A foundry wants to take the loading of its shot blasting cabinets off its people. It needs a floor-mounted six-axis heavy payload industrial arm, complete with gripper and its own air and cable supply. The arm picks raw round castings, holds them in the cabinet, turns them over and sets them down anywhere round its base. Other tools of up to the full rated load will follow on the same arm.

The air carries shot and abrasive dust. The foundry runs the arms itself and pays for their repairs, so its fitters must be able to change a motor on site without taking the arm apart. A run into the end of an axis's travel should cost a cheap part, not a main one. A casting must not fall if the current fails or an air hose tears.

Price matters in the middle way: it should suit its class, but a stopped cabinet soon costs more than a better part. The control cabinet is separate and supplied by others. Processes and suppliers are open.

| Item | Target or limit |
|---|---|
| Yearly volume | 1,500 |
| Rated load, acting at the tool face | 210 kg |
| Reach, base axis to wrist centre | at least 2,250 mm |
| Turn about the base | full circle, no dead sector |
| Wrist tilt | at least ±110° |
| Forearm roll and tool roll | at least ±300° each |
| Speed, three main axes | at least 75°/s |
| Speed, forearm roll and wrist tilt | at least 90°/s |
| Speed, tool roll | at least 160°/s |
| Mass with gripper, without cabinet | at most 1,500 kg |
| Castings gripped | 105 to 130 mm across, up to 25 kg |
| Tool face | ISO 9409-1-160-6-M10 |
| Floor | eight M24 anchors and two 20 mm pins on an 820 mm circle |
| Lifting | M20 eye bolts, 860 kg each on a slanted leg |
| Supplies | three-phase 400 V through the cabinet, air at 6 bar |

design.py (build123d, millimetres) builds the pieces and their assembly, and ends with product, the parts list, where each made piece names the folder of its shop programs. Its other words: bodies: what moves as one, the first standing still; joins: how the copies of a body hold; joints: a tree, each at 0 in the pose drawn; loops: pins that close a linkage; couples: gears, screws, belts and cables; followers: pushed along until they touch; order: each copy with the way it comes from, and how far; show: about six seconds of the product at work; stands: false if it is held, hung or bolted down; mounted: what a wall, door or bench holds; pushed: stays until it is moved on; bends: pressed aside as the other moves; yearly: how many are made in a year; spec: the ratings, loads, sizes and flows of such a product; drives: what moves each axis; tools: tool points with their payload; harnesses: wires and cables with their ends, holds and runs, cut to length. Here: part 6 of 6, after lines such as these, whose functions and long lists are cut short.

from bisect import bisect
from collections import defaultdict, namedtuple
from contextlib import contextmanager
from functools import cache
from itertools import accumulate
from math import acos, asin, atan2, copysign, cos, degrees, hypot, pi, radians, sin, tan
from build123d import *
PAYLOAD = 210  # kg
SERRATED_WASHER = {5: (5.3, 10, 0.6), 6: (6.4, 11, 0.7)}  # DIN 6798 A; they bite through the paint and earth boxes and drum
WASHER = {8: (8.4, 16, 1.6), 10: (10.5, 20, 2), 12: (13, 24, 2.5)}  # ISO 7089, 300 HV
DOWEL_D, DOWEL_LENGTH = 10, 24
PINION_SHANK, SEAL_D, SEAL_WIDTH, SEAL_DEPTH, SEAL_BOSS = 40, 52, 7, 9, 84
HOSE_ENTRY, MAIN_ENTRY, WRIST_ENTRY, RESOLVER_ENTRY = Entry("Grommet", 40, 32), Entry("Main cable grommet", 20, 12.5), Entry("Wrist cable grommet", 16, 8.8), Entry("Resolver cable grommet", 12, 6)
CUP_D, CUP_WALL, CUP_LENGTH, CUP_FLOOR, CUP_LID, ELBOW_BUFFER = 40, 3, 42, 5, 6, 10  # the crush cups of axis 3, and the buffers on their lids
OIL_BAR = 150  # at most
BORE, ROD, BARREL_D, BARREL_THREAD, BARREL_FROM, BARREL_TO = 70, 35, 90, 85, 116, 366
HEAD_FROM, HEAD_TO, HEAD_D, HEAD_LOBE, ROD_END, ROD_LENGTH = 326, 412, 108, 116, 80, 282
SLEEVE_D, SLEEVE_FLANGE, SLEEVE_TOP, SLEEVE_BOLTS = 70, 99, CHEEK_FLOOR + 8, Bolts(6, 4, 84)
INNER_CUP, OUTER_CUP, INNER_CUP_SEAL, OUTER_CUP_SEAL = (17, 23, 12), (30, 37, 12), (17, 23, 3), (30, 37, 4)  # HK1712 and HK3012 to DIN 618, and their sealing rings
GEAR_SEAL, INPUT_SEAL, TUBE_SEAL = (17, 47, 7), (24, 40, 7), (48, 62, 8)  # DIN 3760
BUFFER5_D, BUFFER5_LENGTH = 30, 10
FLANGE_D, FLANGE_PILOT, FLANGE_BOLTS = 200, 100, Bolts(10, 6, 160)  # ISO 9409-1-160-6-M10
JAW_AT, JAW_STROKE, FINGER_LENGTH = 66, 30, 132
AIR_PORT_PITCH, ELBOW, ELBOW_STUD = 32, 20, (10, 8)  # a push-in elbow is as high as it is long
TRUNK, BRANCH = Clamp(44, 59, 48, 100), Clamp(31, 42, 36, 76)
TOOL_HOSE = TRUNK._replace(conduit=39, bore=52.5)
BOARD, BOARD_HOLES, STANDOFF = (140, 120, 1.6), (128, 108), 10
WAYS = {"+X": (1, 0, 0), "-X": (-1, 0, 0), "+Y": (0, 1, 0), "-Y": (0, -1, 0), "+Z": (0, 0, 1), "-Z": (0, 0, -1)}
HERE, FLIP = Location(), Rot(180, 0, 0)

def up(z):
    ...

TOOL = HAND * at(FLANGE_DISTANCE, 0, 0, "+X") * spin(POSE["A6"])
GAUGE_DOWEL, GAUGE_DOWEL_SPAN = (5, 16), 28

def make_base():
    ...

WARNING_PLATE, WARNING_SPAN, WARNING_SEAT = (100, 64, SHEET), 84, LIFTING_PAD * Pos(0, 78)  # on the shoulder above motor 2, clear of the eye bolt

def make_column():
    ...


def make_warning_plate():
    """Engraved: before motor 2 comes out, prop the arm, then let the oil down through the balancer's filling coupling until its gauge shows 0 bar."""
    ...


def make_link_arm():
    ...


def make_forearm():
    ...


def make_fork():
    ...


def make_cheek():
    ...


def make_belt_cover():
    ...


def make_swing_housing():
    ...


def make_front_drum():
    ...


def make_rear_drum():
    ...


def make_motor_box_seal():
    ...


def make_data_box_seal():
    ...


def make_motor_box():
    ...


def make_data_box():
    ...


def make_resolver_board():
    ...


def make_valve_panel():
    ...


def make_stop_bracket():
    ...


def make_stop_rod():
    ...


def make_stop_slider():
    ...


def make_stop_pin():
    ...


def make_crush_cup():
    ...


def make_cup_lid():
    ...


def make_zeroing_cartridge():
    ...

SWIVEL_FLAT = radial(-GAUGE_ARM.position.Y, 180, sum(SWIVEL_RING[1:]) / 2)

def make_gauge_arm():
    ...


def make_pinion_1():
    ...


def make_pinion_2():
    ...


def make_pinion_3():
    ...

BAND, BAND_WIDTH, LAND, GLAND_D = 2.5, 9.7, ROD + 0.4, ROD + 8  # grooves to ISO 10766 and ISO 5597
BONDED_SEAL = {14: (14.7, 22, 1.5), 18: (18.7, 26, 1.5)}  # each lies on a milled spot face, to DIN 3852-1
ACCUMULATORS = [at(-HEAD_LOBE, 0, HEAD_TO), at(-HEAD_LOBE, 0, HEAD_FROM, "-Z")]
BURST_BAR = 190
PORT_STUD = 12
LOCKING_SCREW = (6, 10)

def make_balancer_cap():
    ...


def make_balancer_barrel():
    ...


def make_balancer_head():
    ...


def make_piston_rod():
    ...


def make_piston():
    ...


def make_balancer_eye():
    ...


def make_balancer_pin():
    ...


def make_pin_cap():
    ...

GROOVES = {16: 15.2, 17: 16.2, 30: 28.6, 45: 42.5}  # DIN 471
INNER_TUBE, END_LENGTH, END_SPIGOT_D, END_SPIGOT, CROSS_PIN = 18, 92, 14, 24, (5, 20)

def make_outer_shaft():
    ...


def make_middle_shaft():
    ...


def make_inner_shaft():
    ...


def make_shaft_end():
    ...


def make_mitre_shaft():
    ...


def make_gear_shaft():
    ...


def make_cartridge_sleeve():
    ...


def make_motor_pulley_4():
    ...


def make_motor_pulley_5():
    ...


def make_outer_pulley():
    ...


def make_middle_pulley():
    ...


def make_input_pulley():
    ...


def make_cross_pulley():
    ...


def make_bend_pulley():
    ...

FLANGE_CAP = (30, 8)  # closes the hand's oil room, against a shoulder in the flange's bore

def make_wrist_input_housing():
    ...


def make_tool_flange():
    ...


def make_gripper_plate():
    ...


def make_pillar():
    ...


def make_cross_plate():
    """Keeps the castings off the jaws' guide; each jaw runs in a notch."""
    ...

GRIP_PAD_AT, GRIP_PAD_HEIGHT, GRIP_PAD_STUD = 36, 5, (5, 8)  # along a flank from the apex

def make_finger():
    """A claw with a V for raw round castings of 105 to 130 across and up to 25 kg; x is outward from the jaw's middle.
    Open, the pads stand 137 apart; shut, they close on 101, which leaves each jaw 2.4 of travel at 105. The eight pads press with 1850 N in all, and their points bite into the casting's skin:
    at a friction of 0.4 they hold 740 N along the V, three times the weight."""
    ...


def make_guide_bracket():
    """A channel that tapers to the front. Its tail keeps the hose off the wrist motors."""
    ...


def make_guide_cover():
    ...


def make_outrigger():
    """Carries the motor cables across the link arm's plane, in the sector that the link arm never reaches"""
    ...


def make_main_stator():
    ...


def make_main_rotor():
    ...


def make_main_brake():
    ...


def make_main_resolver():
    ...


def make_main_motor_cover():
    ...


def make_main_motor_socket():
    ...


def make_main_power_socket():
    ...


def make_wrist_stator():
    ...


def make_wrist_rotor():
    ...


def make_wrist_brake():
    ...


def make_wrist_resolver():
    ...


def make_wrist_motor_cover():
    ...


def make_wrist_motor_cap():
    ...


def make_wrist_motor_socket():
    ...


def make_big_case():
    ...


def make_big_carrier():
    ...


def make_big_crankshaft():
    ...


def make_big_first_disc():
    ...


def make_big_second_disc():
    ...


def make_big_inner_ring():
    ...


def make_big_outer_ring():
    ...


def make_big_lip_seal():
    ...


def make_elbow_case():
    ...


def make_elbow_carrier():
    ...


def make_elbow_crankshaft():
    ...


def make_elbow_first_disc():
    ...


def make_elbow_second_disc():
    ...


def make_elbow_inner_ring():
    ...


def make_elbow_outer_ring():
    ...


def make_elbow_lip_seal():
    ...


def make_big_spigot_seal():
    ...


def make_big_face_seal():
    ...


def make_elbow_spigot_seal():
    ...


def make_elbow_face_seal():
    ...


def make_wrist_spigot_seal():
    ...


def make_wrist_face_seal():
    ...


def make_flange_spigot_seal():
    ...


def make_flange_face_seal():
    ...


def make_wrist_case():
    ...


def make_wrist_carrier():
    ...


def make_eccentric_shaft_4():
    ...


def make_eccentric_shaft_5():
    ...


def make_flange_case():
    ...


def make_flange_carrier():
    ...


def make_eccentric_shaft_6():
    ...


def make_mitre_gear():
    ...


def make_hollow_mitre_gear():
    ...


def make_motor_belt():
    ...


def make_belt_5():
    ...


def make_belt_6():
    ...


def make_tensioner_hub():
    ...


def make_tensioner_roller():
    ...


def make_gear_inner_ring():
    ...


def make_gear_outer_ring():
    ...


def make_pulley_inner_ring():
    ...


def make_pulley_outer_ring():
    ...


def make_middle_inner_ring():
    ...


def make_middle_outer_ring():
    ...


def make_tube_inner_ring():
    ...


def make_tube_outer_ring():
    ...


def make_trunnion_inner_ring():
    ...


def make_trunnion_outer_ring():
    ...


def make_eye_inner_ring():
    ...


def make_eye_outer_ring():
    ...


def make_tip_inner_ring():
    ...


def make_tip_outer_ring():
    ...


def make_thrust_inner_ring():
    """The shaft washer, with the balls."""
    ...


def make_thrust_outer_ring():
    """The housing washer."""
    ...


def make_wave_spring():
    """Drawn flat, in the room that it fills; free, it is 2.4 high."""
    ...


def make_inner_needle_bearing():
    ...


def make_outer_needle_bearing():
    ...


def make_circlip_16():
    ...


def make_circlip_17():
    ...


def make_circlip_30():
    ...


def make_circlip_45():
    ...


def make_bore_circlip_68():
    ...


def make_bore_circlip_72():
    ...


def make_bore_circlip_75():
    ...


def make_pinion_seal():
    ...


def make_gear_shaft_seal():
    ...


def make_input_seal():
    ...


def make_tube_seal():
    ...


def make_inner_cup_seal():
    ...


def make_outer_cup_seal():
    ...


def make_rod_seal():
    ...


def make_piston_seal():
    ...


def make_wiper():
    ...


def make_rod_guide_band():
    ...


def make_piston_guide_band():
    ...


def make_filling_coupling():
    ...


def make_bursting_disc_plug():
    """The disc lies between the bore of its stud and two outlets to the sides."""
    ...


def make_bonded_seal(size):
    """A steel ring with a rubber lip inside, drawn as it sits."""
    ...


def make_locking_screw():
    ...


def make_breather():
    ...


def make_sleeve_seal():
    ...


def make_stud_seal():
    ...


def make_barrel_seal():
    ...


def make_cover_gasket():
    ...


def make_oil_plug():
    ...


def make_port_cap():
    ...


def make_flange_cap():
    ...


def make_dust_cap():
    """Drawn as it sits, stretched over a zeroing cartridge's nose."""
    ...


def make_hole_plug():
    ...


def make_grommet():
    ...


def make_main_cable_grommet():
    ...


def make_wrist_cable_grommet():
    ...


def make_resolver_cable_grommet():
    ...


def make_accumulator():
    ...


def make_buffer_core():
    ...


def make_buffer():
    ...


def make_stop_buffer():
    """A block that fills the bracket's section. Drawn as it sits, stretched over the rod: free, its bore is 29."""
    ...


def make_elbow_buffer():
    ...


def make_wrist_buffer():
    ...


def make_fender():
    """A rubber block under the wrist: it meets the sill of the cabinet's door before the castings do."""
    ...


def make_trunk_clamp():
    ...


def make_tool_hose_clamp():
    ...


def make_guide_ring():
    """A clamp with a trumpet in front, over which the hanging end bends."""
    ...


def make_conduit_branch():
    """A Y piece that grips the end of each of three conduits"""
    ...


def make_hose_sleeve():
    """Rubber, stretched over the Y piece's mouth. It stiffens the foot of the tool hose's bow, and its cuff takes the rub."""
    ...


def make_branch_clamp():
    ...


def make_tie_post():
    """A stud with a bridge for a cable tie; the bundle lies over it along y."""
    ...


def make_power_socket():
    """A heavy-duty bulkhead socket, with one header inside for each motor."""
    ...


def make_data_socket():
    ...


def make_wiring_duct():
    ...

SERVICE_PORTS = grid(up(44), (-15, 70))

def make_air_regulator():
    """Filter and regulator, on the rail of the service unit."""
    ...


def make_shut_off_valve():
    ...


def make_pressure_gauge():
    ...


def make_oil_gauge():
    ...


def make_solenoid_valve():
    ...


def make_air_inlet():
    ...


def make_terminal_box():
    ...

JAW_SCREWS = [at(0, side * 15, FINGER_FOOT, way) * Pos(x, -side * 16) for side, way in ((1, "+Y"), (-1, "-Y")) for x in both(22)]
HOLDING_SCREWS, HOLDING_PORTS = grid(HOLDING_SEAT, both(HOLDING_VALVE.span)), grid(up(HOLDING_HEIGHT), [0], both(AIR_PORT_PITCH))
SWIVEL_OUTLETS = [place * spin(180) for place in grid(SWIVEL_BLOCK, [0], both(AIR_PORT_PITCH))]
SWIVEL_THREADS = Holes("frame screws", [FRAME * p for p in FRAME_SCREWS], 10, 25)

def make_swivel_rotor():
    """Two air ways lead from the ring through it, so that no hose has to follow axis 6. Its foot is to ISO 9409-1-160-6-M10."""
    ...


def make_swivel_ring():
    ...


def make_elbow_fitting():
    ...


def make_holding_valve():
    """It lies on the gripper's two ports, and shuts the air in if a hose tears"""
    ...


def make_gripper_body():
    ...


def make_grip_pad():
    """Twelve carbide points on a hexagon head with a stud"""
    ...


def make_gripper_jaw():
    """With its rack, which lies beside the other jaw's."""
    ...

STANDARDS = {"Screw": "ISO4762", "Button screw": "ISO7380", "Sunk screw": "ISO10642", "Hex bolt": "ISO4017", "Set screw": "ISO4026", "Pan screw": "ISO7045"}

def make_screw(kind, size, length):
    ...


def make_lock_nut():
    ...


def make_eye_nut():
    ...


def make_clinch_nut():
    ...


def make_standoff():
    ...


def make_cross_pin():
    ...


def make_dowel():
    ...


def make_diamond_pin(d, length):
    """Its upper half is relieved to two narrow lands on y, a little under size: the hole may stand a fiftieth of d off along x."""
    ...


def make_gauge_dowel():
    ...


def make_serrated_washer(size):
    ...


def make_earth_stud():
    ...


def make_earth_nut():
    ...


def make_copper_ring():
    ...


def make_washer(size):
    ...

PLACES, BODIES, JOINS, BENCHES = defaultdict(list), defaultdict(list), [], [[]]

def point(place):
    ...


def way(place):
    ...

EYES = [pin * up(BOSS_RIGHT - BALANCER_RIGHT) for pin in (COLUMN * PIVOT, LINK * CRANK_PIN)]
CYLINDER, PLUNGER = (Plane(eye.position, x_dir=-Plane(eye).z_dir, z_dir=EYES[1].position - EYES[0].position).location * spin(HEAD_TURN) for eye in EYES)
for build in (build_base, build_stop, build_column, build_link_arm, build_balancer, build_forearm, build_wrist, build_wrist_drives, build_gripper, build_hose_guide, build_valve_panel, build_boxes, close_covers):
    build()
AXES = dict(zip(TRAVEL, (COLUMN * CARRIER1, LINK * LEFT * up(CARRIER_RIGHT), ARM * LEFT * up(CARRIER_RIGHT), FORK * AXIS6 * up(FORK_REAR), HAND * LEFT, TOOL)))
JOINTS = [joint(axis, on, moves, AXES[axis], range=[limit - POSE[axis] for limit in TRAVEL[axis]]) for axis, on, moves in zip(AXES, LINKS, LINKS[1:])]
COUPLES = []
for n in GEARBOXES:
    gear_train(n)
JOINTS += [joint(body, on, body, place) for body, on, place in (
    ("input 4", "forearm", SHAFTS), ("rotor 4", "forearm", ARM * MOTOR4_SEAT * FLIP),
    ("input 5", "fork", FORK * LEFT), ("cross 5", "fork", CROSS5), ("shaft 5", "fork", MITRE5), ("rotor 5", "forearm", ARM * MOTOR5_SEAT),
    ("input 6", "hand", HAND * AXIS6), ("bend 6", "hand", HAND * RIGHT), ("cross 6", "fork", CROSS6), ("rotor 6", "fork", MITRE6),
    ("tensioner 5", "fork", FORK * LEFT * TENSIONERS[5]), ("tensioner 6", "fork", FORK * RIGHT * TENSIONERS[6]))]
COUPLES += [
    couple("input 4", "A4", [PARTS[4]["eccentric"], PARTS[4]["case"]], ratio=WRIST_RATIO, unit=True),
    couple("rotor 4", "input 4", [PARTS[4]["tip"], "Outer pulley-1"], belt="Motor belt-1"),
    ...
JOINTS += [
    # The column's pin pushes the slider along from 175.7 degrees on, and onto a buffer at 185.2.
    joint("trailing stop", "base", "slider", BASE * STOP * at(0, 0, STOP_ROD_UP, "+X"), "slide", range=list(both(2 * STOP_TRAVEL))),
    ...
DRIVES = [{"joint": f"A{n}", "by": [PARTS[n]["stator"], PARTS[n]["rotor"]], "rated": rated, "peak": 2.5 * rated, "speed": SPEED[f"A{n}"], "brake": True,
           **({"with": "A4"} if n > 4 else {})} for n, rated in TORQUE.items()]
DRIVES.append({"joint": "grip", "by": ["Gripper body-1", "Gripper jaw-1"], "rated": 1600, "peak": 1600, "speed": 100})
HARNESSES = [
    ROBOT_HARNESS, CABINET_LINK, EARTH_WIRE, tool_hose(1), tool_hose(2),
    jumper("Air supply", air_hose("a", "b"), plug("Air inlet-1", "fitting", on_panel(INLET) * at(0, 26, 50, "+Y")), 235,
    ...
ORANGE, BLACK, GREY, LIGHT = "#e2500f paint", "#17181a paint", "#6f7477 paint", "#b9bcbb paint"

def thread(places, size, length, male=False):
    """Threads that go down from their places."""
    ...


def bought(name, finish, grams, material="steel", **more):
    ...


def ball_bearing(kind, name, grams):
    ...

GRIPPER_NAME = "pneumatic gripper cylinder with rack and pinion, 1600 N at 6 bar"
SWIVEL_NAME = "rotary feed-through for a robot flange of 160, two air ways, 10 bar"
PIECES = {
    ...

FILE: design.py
    **ball_bearing("Middle", "ball bearing 30 x 72 x 19, 6306", 350),
    **ball_bearing("Tube", "ball bearing 45 x 75 x 16, 6009-2RS", 245),
    **ball_bearing("Trunnion", "ball bearing 100 x 125 x 13, 61820-2RS", 310),
    **ball_bearing("Eye", "double-row cylindrical roller bearing 40 x 68 x 38, NNF 5008, sealed and greased", 530),
    "Inner needle bearing": bought("drawn-cup needle bearing 17 x 23 x 12, HK1712", "steel", 12),
    "Outer needle bearing": bought("drawn-cup needle bearing 30 x 37 x 12, HK3012", "steel", 23),
    "Wave spring": bought("wave washer for a ball race of 26, 60 N as fitted", "blackened steel", 0.6, "spring steel", flexible=True),
    **{f"Circlip {d}": bought(f"circlip DIN 471 for a shaft of {d}", "blackened steel", grams, "spring steel", flexible=True) for d, grams in zip(GROOVES, (0.8, 0.9, 3.4, 7.5))},
    **{f"Bore circlip {d}": bought(f"circlip DIN 472 for a bore of {d}", "blackened steel", grams, "spring steel", flexible=True) for d, grams in ((68, 19), (72, 20), (75, 21))},
    **{f"{name} seal": bought("shaft seal DIN 3760 A {}x{}x{}".format(*sizes), "black rubber", grams, "rubber FKM")
       for name, sizes, grams in (("Pinion", (PINION_SHANK, SEAL_D, SEAL_WIDTH), 18), ("Gear shaft", GEAR_SEAL, 17), ("Input", INPUT_SEAL, 11), ("Tube", TUBE_SEAL, 22))},
    **{f"{name} cup seal": bought("shaft seal G {}x{}x{}".format(*sizes), "black rubber", grams, "rubber NBR") for name, sizes, grams in (("Inner", INNER_CUP_SEAL, 1.3), ("Outer", OUTER_CUP_SEAL, 3))},
    **{f"{name} seal": {"bought": f"ORING {bore}x3", "material": "rubber NBR"} for name, bore in (("Sleeve", SLEEVE_D - 5), ("Barrel", 75), ("Stud", 20.5))},
    "Rod seal": bought("hydraulic U-cup lip seal 35x43x5.7, 250 bar", "black rubber", 3, "rubber NBR"),
    "Piston seal": bought("hydraulic U-cup lip seal 60x70x7.3, 250 bar", "black rubber", 8, "rubber NBR"),
    "Wiper": bought("wiper lip seal for a rod of 35", "black rubber", 3, "rubber NBR"),
    **{f"{name} guide band": bought(f"guide tape {BAND_WIDTH} x {BAND}, PTFE with bronze, for {d}", "brown plastic", grams, "PTFE") for name, d, grams in (("Rod", ROD, 8), ("Piston", BORE, 15))},
    "Filling coupling": bought("hydraulic test coupling with check valve and cap, 400 bar", "zinc steel", 90, threads=thread([HERE], 14, PORT_STUD, male=True)),
    "Bursting disc plug": bought(f"screw-in bursting disc M14x1.5, {BURST_BAR} bar within 5%", "stainless steel", 60, threads=thread([HERE], 14, PORT_STUD, male=True)),
    **{f"Bonded seal M{size}": bought("bonded sealing washer {} x {} x {}, steel with an NBR lip, 400 bar".format(*sizes), "zinc steel", size / 6) for size, sizes in BONDED_SEAL.items()},
    "Locking screw": bought("set screw M{}x{} with a brass tip".format(*LOCKING_SCREW), "blackened steel", 1.6, threads=thread([HERE], *LOCKING_SCREW, male=True)),
    "Oil gauge": bought("pressure gauge 50, 250 bar, glycerine filled", "stainless steel", 190, "brass", threads=thread([HERE], 18, PORT_STUD, male=True)),
    "Breather": bought("sintered bronze breather M5", "brass", 3, "bronze", threads=thread([HERE], 5, 5, male=True)),
    "Copper ring": bought("copper sealing washer DIN 7603 A 10 x 16", "copper", 1, "copper"),
    "Cover gasket": bought("flat gasket of 1.2 mm, squeezed to 1", "black rubber", 22, "rubber NBR"),
    "Oil plug": bought("screw plug DIN 906 M18x1.5, magnetic", "zinc steel", 17, threads=thread([HERE], 18, 10, male=True)),
    "Port cap": bought("rubber-covered sealing cap for a bore of 80", "black rubber", 60, "rubber NBR"),
    "Flange cap": bought("rubber-covered sealing cap {} x {}".format(*FLANGE_CAP), "black rubber", 8, "rubber NBR"),
    "Hole plug": bought("rubber plug for a hole of 8.5", "black rubber", 0.5, "rubber NBR"),
    **{entry.name: bought(f"rubber grommet for a hole of {entry.hole}, bore {entry.cable}", "black rubber", grams, "rubber NBR") for entry, grams in ((HOSE_ENTRY, 9), (MAIN_ENTRY, 3), (WRIST_ENTRY, 2), (RESOLVER_ENTRY, 1.2))},
    **{f"{name} box seal": bought("polyurethane sealing foam, formed in place", "black rubber", grams, "foam") for name, grams in (("Motor", 20), ("Data", 16))},
    "Accumulator": bought("hydraulic diaphragm accumulator 0.75 l, 210 bar, nitrogen at 60 bar, with gas valve and sealed stud", BLACK, 2700, threads=thread([HERE], 18, 14, male=True)),
    "Buffer core": bought("polyurethane buffer 50 x 42 on a steel core", "zinc steel", 345),
    "Buffer": bought("polyurethane buffer 50 x 42 on a steel core", "black plastic", 25, "polyurethane"),
    "Stop buffer": bought("polyurethane buffer block 50 x 40 x 21, tight on a rod of 30", "black plastic", 32, "polyurethane"),
    "Elbow buffer": bought(f"polyurethane buffer {CUP_D} x {ELBOW_BUFFER} with a stud M10", "black plastic", 35, "polyurethane", threads=thread([HERE], 10, 10, male=True)),
    "Wrist buffer": bought(f"polyurethane buffer {BUFFER5_D} x {BUFFER5_LENGTH} with a stud M8", "black plastic", 16, "polyurethane", threads=thread([HERE], 8, 10, male=True)),
    "Dust cap": bought("rubber dust cap for a nose of 13", "black rubber", 1.4, "rubber NBR"),
    "Trunk clamp": bought(f"conduit clamp {TRUNK.conduit}", "black plastic", 110, "PA6"),
    "Conduit branch": bought(f"conduit Y piece {TRUNK.conduit} to {TOOL_HOSE.conduit} and {BRANCH.conduit}, in two shells", "black plastic", 330, "PA6"),
    "Hose sleeve": bought(f"bend protection sleeve with wear cuff for conduit {TOOL_HOSE.conduit}, 500 long", "black rubber", 940, "rubber NBR"),
    "Tool hose clamp": bought(f"conduit clamp {TOOL_HOSE.conduit}", "black plastic", 105, "PA6"),
    "Guide ring": bought(f"conduit clamp {TOOL_HOSE.conduit} with trumpet", "light grey plastic", 110, "PA6"),
    "Branch clamp": bought(f"conduit clamp {BRANCH.conduit}", "black plastic", 75, "PA6"),
    "Tie post": bought("cable tie post M8", "black plastic", 25, "PA6", threads=thread([HERE], 8, 12, male=True)),
    "Power socket": bought("heavy-duty bulkhead socket, 36 poles and earth, 690 V 40 A", "aluminium", 520, "aluminium"),
    "Data socket": bought("M23 flange socket, 6 poles", "nickel", 70, "brass"),
    "Wiring duct": bought("wiring duct 28 x 34 with lid", "light grey plastic", 140, "PVC"),
    "Air regulator": bought("air filter and regulator G1/4 with two branch blocks, 10 bar", "aluminium", 800, "aluminium", threads=thread(SERVICE_PORTS, 18, 12)),
    "Shut off valve": bought("screw-in shut-off valve M18x1.5", "brass", 260, "brass", threads=thread([HERE], 18, 10, male=True)),
    "Pressure gauge": bought("pressure gauge 50, 10 bar", "white plastic", 70, "ABS", threads=thread([HERE], 18, 10, male=True)),
    "Solenoid valve": bought("5/2 solenoid valve G1/4, 24 V 3 W", "brass", 750, "brass"),
    "Air inlet": bought("air coupling block G1/4", "brass", 500, "brass"),
    "Terminal box": bought("terminal box 90 x 110, IP65, with M12 socket", GREY, 480, "aluminium"),
    "Gripper body": bought(GRIPPER_NAME, "dark grey paint", 3200, "aluminium", threads=thread(HOLDING_SCREWS, 5, 8)),
    "Swivel rotor": bought(SWIVEL_NAME, "dark grey paint", 4600, "aluminium", threads=thread(SWIVEL_THREADS.places, SWIVEL_THREADS.d, SWIVEL_THREADS.depth) + thread(SWIVEL_OUTLETS, *ELBOW_STUD)),
    "Swivel ring": bought(SWIVEL_NAME, "dark grey paint", 1300, "aluminium", threads=thread([SWIVEL_FLAT], 6, 8)),
    "Elbow fitting": bought("swivelling push-in elbow M10 for a hose of 8", "nickel", 30, "brass", threads=thread([HERE], *ELBOW_STUD, male=True)),
    "Fender": bought("rubber bumper block with a steel insert, for two M8", "black rubber", 480, "rubber NBR"),
    "Warning plate": bought("engraved warning plate {} x {} x {}, for two M5".format(*WARNING_PLATE), "#f2b705 paint", 34, "aluminium"),
    "Diamond pin": bought(f"diamond locating pin {DOWEL_D} x {DOWEL_LENGTH}, hardened and ground, shank r6", "steel", 12),
    "Gauge diamond pin": bought("diamond locating pin {} x {}, hardened and ground, shank r6".format(*GAUGE_DOWEL), "steel", 2),
    "Holding valve": bought("double pilot-operated check valve for air, 10 bar", "aluminium", 60, "aluminium", threads=thread(HOLDING_PORTS, *ELBOW_STUD)),
    "Gripper jaw": bought(GRIPPER_NAME, "steel", 600, threads=thread(JAW_SCREWS, 8, 13)),
    "Grip pad": bought("hexagon gripper pad 13 with pointed carbide teeth and a stud M5", "blackened steel", 6, threads=thread([HERE], *GRIP_PAD_STUD, male=True)),
    "Lock nut": {"bought": "ISO7040 M8"},
    "Eye nut": {"bought": "ISO4035 M24x2"},
    "Earth stud": {"bought": "STUD M5x12"},
    "Earth nut": {"bought": "ISO4032 M5"},
    **{f"Serrated washer M{size}": bought(f"serrated lock washer DIN 6798 A for M{size}", "zinc steel", 0.3, "spring steel") for size in SERRATED_WASHER},
    "Clinch nut": {"bought": "CLINCH M5"},
    "Standoff": {"bought": f"STANDOFF M3x{STANDOFF}"},
    "Dowel": {"bought": f"ISO2338 {DOWEL_D}x{DOWEL_LENGTH}"},
    **{f"Washer M{size}": {"bought": f"ISO7089 M{size}"} for size in WASHER},
    "Gauge dowel": {"bought": "ISO2338 {}x{}".format(*GAUGE_DOWEL)},
    "Cross pin": {"bought": "ISO2338 {}x{}".format(*CROSS_PIN)},
    **{name: {"bought": f"{STANDARDS[kind]} {size}"} for name in PLACES for kind, _, size in [name.rpartition(" ")] if kind in STANDARDS},
    "Sunk screw M16x60": bought("countersunk socket screw M16 x 60, grade 10.9", "blackened steel", 112, threads=thread([up(-10)], 16, 50, male=True)),
}


def placed(name, piece):
    return [place * piece for place in PLACES[name]]


if __name__ == "__main__":
    assembly = Compound(children=[
        *placed("Base", make_base()),  # Base
        *placed("Column", make_column()),  # Column
        *placed("Link arm", make_link_arm()),  # Link arm
        *placed("Forearm", make_forearm()),  # Forearm
        *placed("Fork", make_fork()),  # Fork
        *placed("Cheek", make_cheek()),  # Cheek
        *placed("Belt cover", make_belt_cover()),  # Belt cover
        *placed("Swing housing", make_swing_housing()),  # Swing housing
        *placed("Front drum", make_front_drum()),  # Front drum
        *placed("Rear drum", make_rear_drum()),  # Rear drum
        *placed("Motor box", make_motor_box()),  # Motor box
        *placed("Data box", make_data_box()),  # Data box
        *placed("Valve panel", make_valve_panel()),  # Valve panel
        *placed("Guide bracket", make_guide_bracket()),  # Guide bracket
        *placed("Guide cover", make_guide_cover()),  # Guide cover
        *placed("Stop bracket", make_stop_bracket()),  # Stop bracket
        *placed("Outrigger", make_outrigger()),  # Outrigger
        *placed("Finger", make_finger()),  # Finger
        *placed("Gauge arm", make_gauge_arm()),  # Gauge arm
        *placed("Stop rod", make_stop_rod()),  # Stop rod
        *placed("Stop pin", make_stop_pin()),  # Stop pin
        *placed("Stop slider", make_stop_slider()),  # Stop slider
        *placed("Zeroing cartridge", make_zeroing_cartridge()),  # Zeroing cartridge
        *placed("Pin cap", make_pin_cap()),  # Pin cap
        *placed("Cartridge sleeve", make_cartridge_sleeve()),  # Cartridge sleeve
        *placed("Motor pulley 4", make_motor_pulley_4()),  # Motor pulley 4
        *placed("Motor pulley 5", make_motor_pulley_5()),  # Motor pulley 5
        *placed("Outer pulley", make_outer_pulley()),  # Outer pulley
        *placed("Middle pulley", make_middle_pulley()),  # Middle pulley
        *placed("Input pulley", make_input_pulley()),  # Input pulley
        *placed("Cross pulley", make_cross_pulley()),  # Cross pulley
        *placed("Bend pulley", make_bend_pulley()),  # Bend pulley
        *placed("Pinion 1", make_pinion_1()),  # Pinion 1
        *placed("Pinion 2", make_pinion_2()),  # Pinion 2
        *placed("Pinion 3", make_pinion_3()),  # Pinion 3
        *placed("Outer shaft", make_outer_shaft()),  # Outer shaft
        *placed("Inner shaft", make_inner_shaft()),  # Inner shaft
        *placed("Gear shaft", make_gear_shaft()),  # Gear shaft
        *placed("Balancer pin", make_balancer_pin()),  # Balancer pin
        *placed("Middle shaft", make_middle_shaft()),  # Middle shaft
        *placed("Shaft end", make_shaft_end()),  # Shaft end
        *placed("Mitre shaft", make_mitre_shaft()),  # Mitre shaft
        *placed("Wrist input housing", make_wrist_input_housing()),  # Wrist input housing
        *placed("Tool flange", make_tool_flange()),  # Tool flange
        *placed("Gripper plate", make_gripper_plate()),  # Gripper plate
        *placed("Balancer cap", make_balancer_cap()),  # Balancer cap
        *placed("Balancer barrel", make_balancer_barrel()),  # Balancer barrel
        *placed("Balancer head", make_balancer_head()),  # Balancer head
        *placed("Balancer eye", make_balancer_eye()),  # Balancer eye
        *placed("Piston rod", make_piston_rod()),  # Piston rod
        *placed("Piston", make_piston()),  # Piston
        *placed("Resolver board", make_resolver_board()),  # Resolver board
        *placed("Crush cup", make_crush_cup()),  # Crush cup
        *placed("Cup lid", make_cup_lid()),  # Cup lid
        *placed("Cross plate", make_cross_plate()),  # Cross plate
        *placed("Pillar", make_pillar()),  # Pillar
        *placed("Main stator", make_main_stator()),  # Main stator
        *placed("Main rotor", make_main_rotor()),  # Main rotor
        *placed("Main brake", make_main_brake()),  # Main brake
        *placed("Main resolver", make_main_resolver()),  # Main resolver
        *placed("Main motor cover", make_main_motor_cover()),  # Main motor cover
        *placed("Main motor socket", make_main_motor_socket()),  # Main motor socket
        *placed("Main power socket", make_main_power_socket()),  # Main power socket
        *placed("Wrist stator", make_wrist_stator()),  # Wrist stator
        *placed("Wrist rotor", make_wrist_rotor()),  # Wrist rotor
        *placed("Wrist brake", make_wrist_brake()),  # Wrist brake
        *placed("Wrist resolver", make_wrist_resolver()),  # Wrist resolver
        *placed("Wrist motor cover", make_wrist_motor_cover()),  # Wrist motor cover
        *placed("Wrist motor socket", make_wrist_motor_socket()),  # Wrist motor socket
        *placed("Wrist motor cap", make_wrist_motor_cap()),  # Wrist motor cap
        *placed("Big case", make_big_case()),  # Big case
        *placed("Big carrier", make_big_carrier()),  # Big carrier
        *placed("Big crankshaft", make_big_crankshaft()),  # Big crankshaft
        *placed("Big first disc", make_big_first_disc()),  # Big first disc
        *placed("Big second disc", make_big_second_disc()),  # Big second disc
        *placed("Big inner ring", make_big_inner_ring()),  # Big inner ring
        *placed("Big outer ring", make_big_outer_ring()),  # Big outer ring
        *placed("Big lip seal", make_big_lip_seal()),  # Big lip seal
        *placed("Big spigot seal", make_big_spigot_seal()),  # Big spigot seal
        *placed("Big face seal", make_big_face_seal()),  # Big face seal
        *placed("Elbow case", make_elbow_case()),  # Elbow case
        *placed("Elbow carrier", make_elbow_carrier()),  # Elbow carrier
        *placed("Elbow crankshaft", make_elbow_crankshaft()),  # Elbow crankshaft
        *placed("Elbow first disc", make_elbow_first_disc()),  # Elbow first disc
        *placed("Elbow second disc", make_elbow_second_disc()),  # Elbow second disc
        *placed("Elbow inner ring", make_elbow_inner_ring()),  # Elbow inner ring
        *placed("Elbow outer ring", make_elbow_outer_ring()),  # Elbow outer ring
        *placed("Elbow lip seal", make_elbow_lip_seal()),  # Elbow lip seal
        *placed("Elbow spigot seal", make_elbow_spigot_seal()),  # Elbow spigot seal
        *placed("Elbow face seal", make_elbow_face_seal()),  # Elbow face seal
        *placed("Wrist case", make_wrist_case()),  # Wrist case
        *placed("Wrist carrier", make_wrist_carrier()),  # Wrist carrier
        *placed("Wrist spigot seal", make_wrist_spigot_seal()),  # Wrist spigot seal
        *placed("Wrist face seal", make_wrist_face_seal()),  # Wrist face seal
        *placed("Flange case", make_flange_case()),  # Flange case
        *placed("Flange carrier", make_flange_carrier()),  # Flange carrier
        *placed("Flange spigot seal", make_flange_spigot_seal()),  # Flange spigot seal
        *placed("Flange face seal", make_flange_face_seal()),  # Flange face seal
        *placed("Eccentric shaft 4", make_eccentric_shaft_4()),  # Eccentric shaft 4
        *placed("Eccentric shaft 5", make_eccentric_shaft_5()),  # Eccentric shaft 5
        *placed("Eccentric shaft 6", make_eccentric_shaft_6()),  # Eccentric shaft 6
        *placed("Mitre gear", make_mitre_gear()),  # Mitre gear
        *placed("Hollow mitre gear", make_hollow_mitre_gear()),  # Hollow mitre gear
        *placed("Motor belt", make_motor_belt()),  # Motor belt
        *placed("Belt 5", make_belt_5()),  # Belt 5
        *placed("Belt 6", make_belt_6()),  # Belt 6
        *placed("Tensioner hub", make_tensioner_hub()),  # Tensioner hub
        *placed("Tensioner roller", make_tensioner_roller()),  # Tensioner roller
        *placed("Gear inner ring", make_gear_inner_ring()),  # Gear inner ring
        *placed("Gear outer ring", make_gear_outer_ring()),  # Gear outer ring
        *placed("Pulley inner ring", make_pulley_inner_ring()),  # Pulley inner ring
        *placed("Pulley outer ring", make_pulley_outer_ring()),  # Pulley outer ring
        *placed("Tip inner ring", make_tip_inner_ring()),  # Tip inner ring
        *placed("Tip outer ring", make_tip_outer_ring()),  # Tip outer ring
        *placed("Thrust inner ring", make_thrust_inner_ring()),  # Thrust inner ring
        *placed("Thrust outer ring", make_thrust_outer_ring()),  # Thrust outer ring
        *placed("Middle inner ring", make_middle_inner_ring()),  # Middle inner ring
        *placed("Middle outer ring", make_middle_outer_ring()),  # Middle outer ring
        *placed("Tube inner ring", make_tube_inner_ring()),  # Tube inner ring
        *placed("Tube outer ring", make_tube_outer_ring()),  # Tube outer ring
        *placed("Trunnion inner ring", make_trunnion_inner_ring()),  # Trunnion inner ring
        *placed("Trunnion outer ring", make_trunnion_outer_ring()),  # Trunnion outer ring
        *placed("Eye inner ring", make_eye_inner_ring()),  # Eye inner ring
        *placed("Eye outer ring", make_eye_outer_ring()),  # Eye outer ring
        *placed("Inner needle bearing", make_inner_needle_bearing()),  # Inner needle bearing
        *placed("Outer needle bearing", make_outer_needle_bearing()),  # Outer needle bearing
        *placed("Wave spring", make_wave_spring()),  # Wave spring
        *placed("Circlip 16", make_circlip_16()),  # Circlip 16
        *placed("Circlip 17", make_circlip_17()),  # Circlip 17
        *placed("Circlip 30", make_circlip_30()),  # Circlip 30
        *placed("Circlip 45", make_circlip_45()),  # Circlip 45
        *placed("Bore circlip 68", make_bore_circlip_68()),  # Bore circlip 68
        *placed("Bore circlip 72", make_bore_circlip_72()),  # Bore circlip 72
        *placed("Bore circlip 75", make_bore_circlip_75()),  # Bore circlip 75
        *placed("Pinion seal", make_pinion_seal()),  # Pinion seal
        *placed("Gear shaft seal", make_gear_shaft_seal()),  # Gear shaft seal
        *placed("Input seal", make_input_seal()),  # Input seal
        *placed("Tube seal", make_tube_seal()),  # Tube seal
        *placed("Inner cup seal", make_inner_cup_seal()),  # Inner cup seal
        *placed("Outer cup seal", make_outer_cup_seal()),  # Outer cup seal
        *placed("Sleeve seal", make_sleeve_seal()),  # Sleeve seal
        *placed("Barrel seal", make_barrel_seal()),  # Barrel seal
        *placed("Stud seal", make_stud_seal()),  # Stud seal
        *placed("Rod seal", make_rod_seal()),  # Rod seal
        *placed("Piston seal", make_piston_seal()),  # Piston seal
        *placed("Wiper", make_wiper()),  # Wiper
        *placed("Rod guide band", make_rod_guide_band()),  # Rod guide band
        *placed("Piston guide band", make_piston_guide_band()),  # Piston guide band
        *placed("Filling coupling", make_filling_coupling()),  # Filling coupling
        *placed("Oil gauge", make_oil_gauge()),  # Oil gauge
        *placed("Bursting disc plug", make_bursting_disc_plug()),  # Bursting disc plug
        *placed("Bonded seal M14", make_bonded_seal(14)),  # Bonded seal M14
        *placed("Bonded seal M18", make_bonded_seal(18)),  # Bonded seal M18
        *placed("Locking screw", make_locking_screw()),  # Locking screw
        *placed("Breather", make_breather()),  # Breather
        *placed("Copper ring", make_copper_ring()),  # Copper ring
        *placed("Cover gasket", make_cover_gasket()),  # Cover gasket
        *placed("Oil plug", make_oil_plug()),  # Oil plug
        *placed("Port cap", make_port_cap()),  # Port cap
        *placed("Flange cap", make_flange_cap()),  # Flange cap
        *placed("Hole plug", make_hole_plug()),  # Hole plug
        *placed("Grommet", make_grommet()),  # Grommet
        *placed("Main cable grommet", make_main_cable_grommet()),  # Main cable grommet
        *placed("Wrist cable grommet", make_wrist_cable_grommet()),  # Wrist cable grommet
        *placed("Resolver cable grommet", make_resolver_cable_grommet()),  # Resolver cable grommet
        *placed("Motor box seal", make_motor_box_seal()),  # Motor box seal
        *placed("Data box seal", make_data_box_seal()),  # Data box seal
        *placed("Accumulator", make_accumulator()),  # Accumulator
        *placed("Buffer core", make_buffer_core()),  # Buffer core
        *placed("Buffer", make_buffer()),  # Buffer
        *placed("Stop buffer", make_stop_buffer()),  # Stop buffer
        *placed("Elbow buffer", make_elbow_buffer()),  # Elbow buffer
        *placed("Wrist buffer", make_wrist_buffer()),  # Wrist buffer
        *placed("Dust cap", make_dust_cap()),  # Dust cap
        *placed("Trunk clamp", make_trunk_clamp()),  # Trunk clamp
        *placed("Conduit branch", make_conduit_branch()),  # Conduit branch
        *placed("Hose sleeve", make_hose_sleeve()),  # Hose sleeve
        *placed("Tool hose clamp", make_tool_hose_clamp()),  # Tool hose clamp
        *placed("Guide ring", make_guide_ring()),  # Guide ring
        *placed("Branch clamp", make_branch_clamp()),  # Branch clamp
        *placed("Tie post", make_tie_post()),  # Tie post
        *placed("Power socket", make_power_socket()),  # Power socket
        *placed("Data socket", make_data_socket()),  # Data socket
        *placed("Wiring duct", make_wiring_duct()),  # Wiring duct
        *placed("Air regulator", make_air_regulator()),  # Air regulator
        *placed("Shut off valve", make_shut_off_valve()),  # Shut off valve
        *placed("Pressure gauge", make_pressure_gauge()),  # Pressure gauge
        *placed("Solenoid valve", make_solenoid_valve()),  # Solenoid valve
        *placed("Air inlet", make_air_inlet()),  # Air inlet
        *placed("Terminal box", make_terminal_box()),  # Terminal box
        *placed("Gripper body", make_gripper_body()),  # Gripper body
        *placed("Swivel rotor", make_swivel_rotor()),  # Swivel rotor
        *placed("Swivel ring", make_swivel_ring()),  # Swivel ring
        *placed("Elbow fitting", make_elbow_fitting()),  # Elbow fitting
        *placed("Fender", make_fender()),  # Fender
        *placed("Warning plate", make_warning_plate()),  # Warning plate
        *placed("Diamond pin", make_diamond_pin(DOWEL_D, DOWEL_LENGTH)),  # Diamond pin
        *placed("Gauge diamond pin", make_diamond_pin(*GAUGE_DOWEL)),  # Gauge diamond pin
        *placed("Holding valve", make_holding_valve()),  # Holding valve
        *placed("Gripper jaw", make_gripper_jaw()),  # Gripper jaw
        *placed("Grip pad", make_grip_pad()),  # Grip pad
        *placed("Lock nut", make_lock_nut()),  # Lock nut
        *placed("Eye nut", make_eye_nut()),  # Eye nut
        *placed("Earth stud", make_earth_stud()),  # Earth stud
        *placed("Earth nut", make_earth_nut()),  # Earth nut
        *placed("Serrated washer M5", make_serrated_washer(5)),  # Serrated washer M5
        *placed("Serrated washer M6", make_serrated_washer(6)),  # Serrated washer M6
        *placed("Clinch nut", make_clinch_nut()),  # Clinch nut
        *placed("Standoff", make_standoff()),  # Standoff
        *placed("Dowel", make_dowel()),  # Dowel
        *placed("Washer M8", make_washer(8)),  # Washer M8
        *placed("Washer M10", make_washer(10)),  # Washer M10
        *placed("Washer M12", make_washer(12)),  # Washer M12
        *placed("Gauge dowel", make_gauge_dowel()),  # Gauge dowel
        *placed("Cross pin", make_cross_pin()),  # Cross pin
        *placed("Screw M16x60", make_screw("Screw", 16, 60)),  # Screw M16x60
        *placed("Screw M8x25", make_screw("Screw", 8, 25)),  # Screw M8x25
        *placed("Button screw M6x12", make_screw("Button screw", 6, 12)),  # Button screw M6x12
        *placed("Sunk screw M16x60", make_screw("Sunk screw", 16, 60)),  # Sunk screw M16x60
        *placed("Set screw M5x10", make_screw("Set screw", 5, 10)),  # Set screw M5x10
        *placed("Set screw M10x20", make_screw("Set screw", 10, 20)),  # Set screw M10x20
        *placed("Screw M16x50", make_screw("Screw", 16, 50)),  # Screw M16x50
        *placed("Screw M16x55", make_screw("Screw", 16, 55)),  # Screw M16x55
        *placed("Screw M12x40", make_screw("Screw", 12, 40)),  # Screw M12x40
        *placed("Screw M12x30", make_screw("Screw", 12, 30)),  # Screw M12x30
        *placed("Screw M12x45", make_screw("Screw", 12, 45)),  # Screw M12x45
        *placed("Sunk screw M6x16", make_screw("Sunk screw", 6, 16)),  # Sunk screw M6x16
        *placed("Screw M8x30", make_screw("Screw", 8, 30)),  # Screw M8x30
        *placed("Screw M10x25", make_screw("Screw", 10, 25)),  # Screw M10x25
        *placed("Screw M10x30", make_screw("Screw", 10, 30)),  # Screw M10x30
        *placed("Screw M10x140", make_screw("Screw", 10, 140)),  # Screw M10x140
        *placed("Screw M10x220", make_screw("Screw", 10, 220)),  # Screw M10x220
        *placed("Screw M8x40", make_screw("Screw", 8, 40)),  # Screw M8x40
        *placed("Screw M6x20", make_screw("Screw", 6, 20)),  # Screw M6x20
        *placed("Hex bolt M10x35", make_screw("Hex bolt", 10, 35)),  # Hex bolt M10x35
        *placed("Screw M6x80", make_screw("Screw", 6, 80)),  # Screw M6x80
        *placed("Screw M6x16", make_screw("Screw", 6, 16)),  # Screw M6x16
        *placed("Screw M10x130", make_screw("Screw", 10, 130)),  # Screw M10x130
        *placed("Button screw M5x8", make_screw("Button screw", 5, 8)),  # Button screw M5x8
        *placed("Screw M8x20", make_screw("Screw", 8, 20)),  # Screw M8x20
        *placed("Screw M8x16", make_screw("Screw", 8, 16)),  # Screw M8x16
        *placed("Pan screw M3x6", make_screw("Pan screw", 3, 6)),  # Pan screw M3x6
    ])

product = {
    "name": "Six-axis heavy payload industrial arm",
    "yearly": 1500,
    "pieces": PIECES,
    "bodies": dict(BODIES),
    "joins": JOINS,
    "joints": JOINTS,
    "couples": COUPLES,
    "followers": [{"joint": "trailing stop", "between": ["Stop slider-1", "Stop pin-3"], "pushed": True}],
    "loops": [{"between": ["plunger", "link arm"], "at": point(EYES[1]), "axis": way(EYES[1])}],
    "drives": DRIVES,
    "tools": [{"on": "Tool flange-1", "at": point(TOOL), "payload_kg": PAYLOAD}],
    "harnesses": HARNESSES,
    "bends": [["Hose sleeve-1", "Branch clamp-2"], ["Hose sleeve-1", "Outrigger-1"]],  # as the forearm folds over backward, the rubber sleeve bends out of their way with its hose
    "order": BENCHES[0],
    "show": [
        {"move": {"A2": 22, "A3": -24, "A5": -12}, "seconds": 1},
        {"move": {"grip": -JAW_STROKE}, "seconds": 0.4},
        {"move": {"A2": 0, "A3": -30, "A5": 10}, "seconds": 0.9},
        {"move": {"A1": -150, "A2": 20, "A3": -35, "A4": 90, "A5": -60, "A6": 180}, "seconds": 2},
        {"move": {"A2": 55, "A3": -35, "A4": 0, "A5": 32, "A6": 350}, "seconds": 1.2},
        {"move": {"grip": 0}, "seconds": 0.4},
        {"move": {axis: 0 for axis in AXES}, "seconds": 2},
    ],
    "stands": False,
    "mounted": ["Base-1"],  # on the site's eight M24 anchors
    "spec": {
        "grams": 1295000,
        "mates": [["Tool flange-1", f"PCD {FLANGE_BOLTS.circle}"]],
        "loads": [{"on": "Tool flange-1", "newtons": round(9.81 * PAYLOAD), "way": WAYS["-Z"], "at": point(TOOL)}, {"in": "Balancer barrel-1", "bar": OIL_BAR}],
        "flows": [{"of": "oil", "bar": OIL_BAR, "in": point(CYLINDER * Pos(-(BORE + ROD) / 4, 0, HEAD_FROM)), "out": point(CYLINDER * ACCUMULATORS[0] * up(40)), "bore": 7}],
    },
}
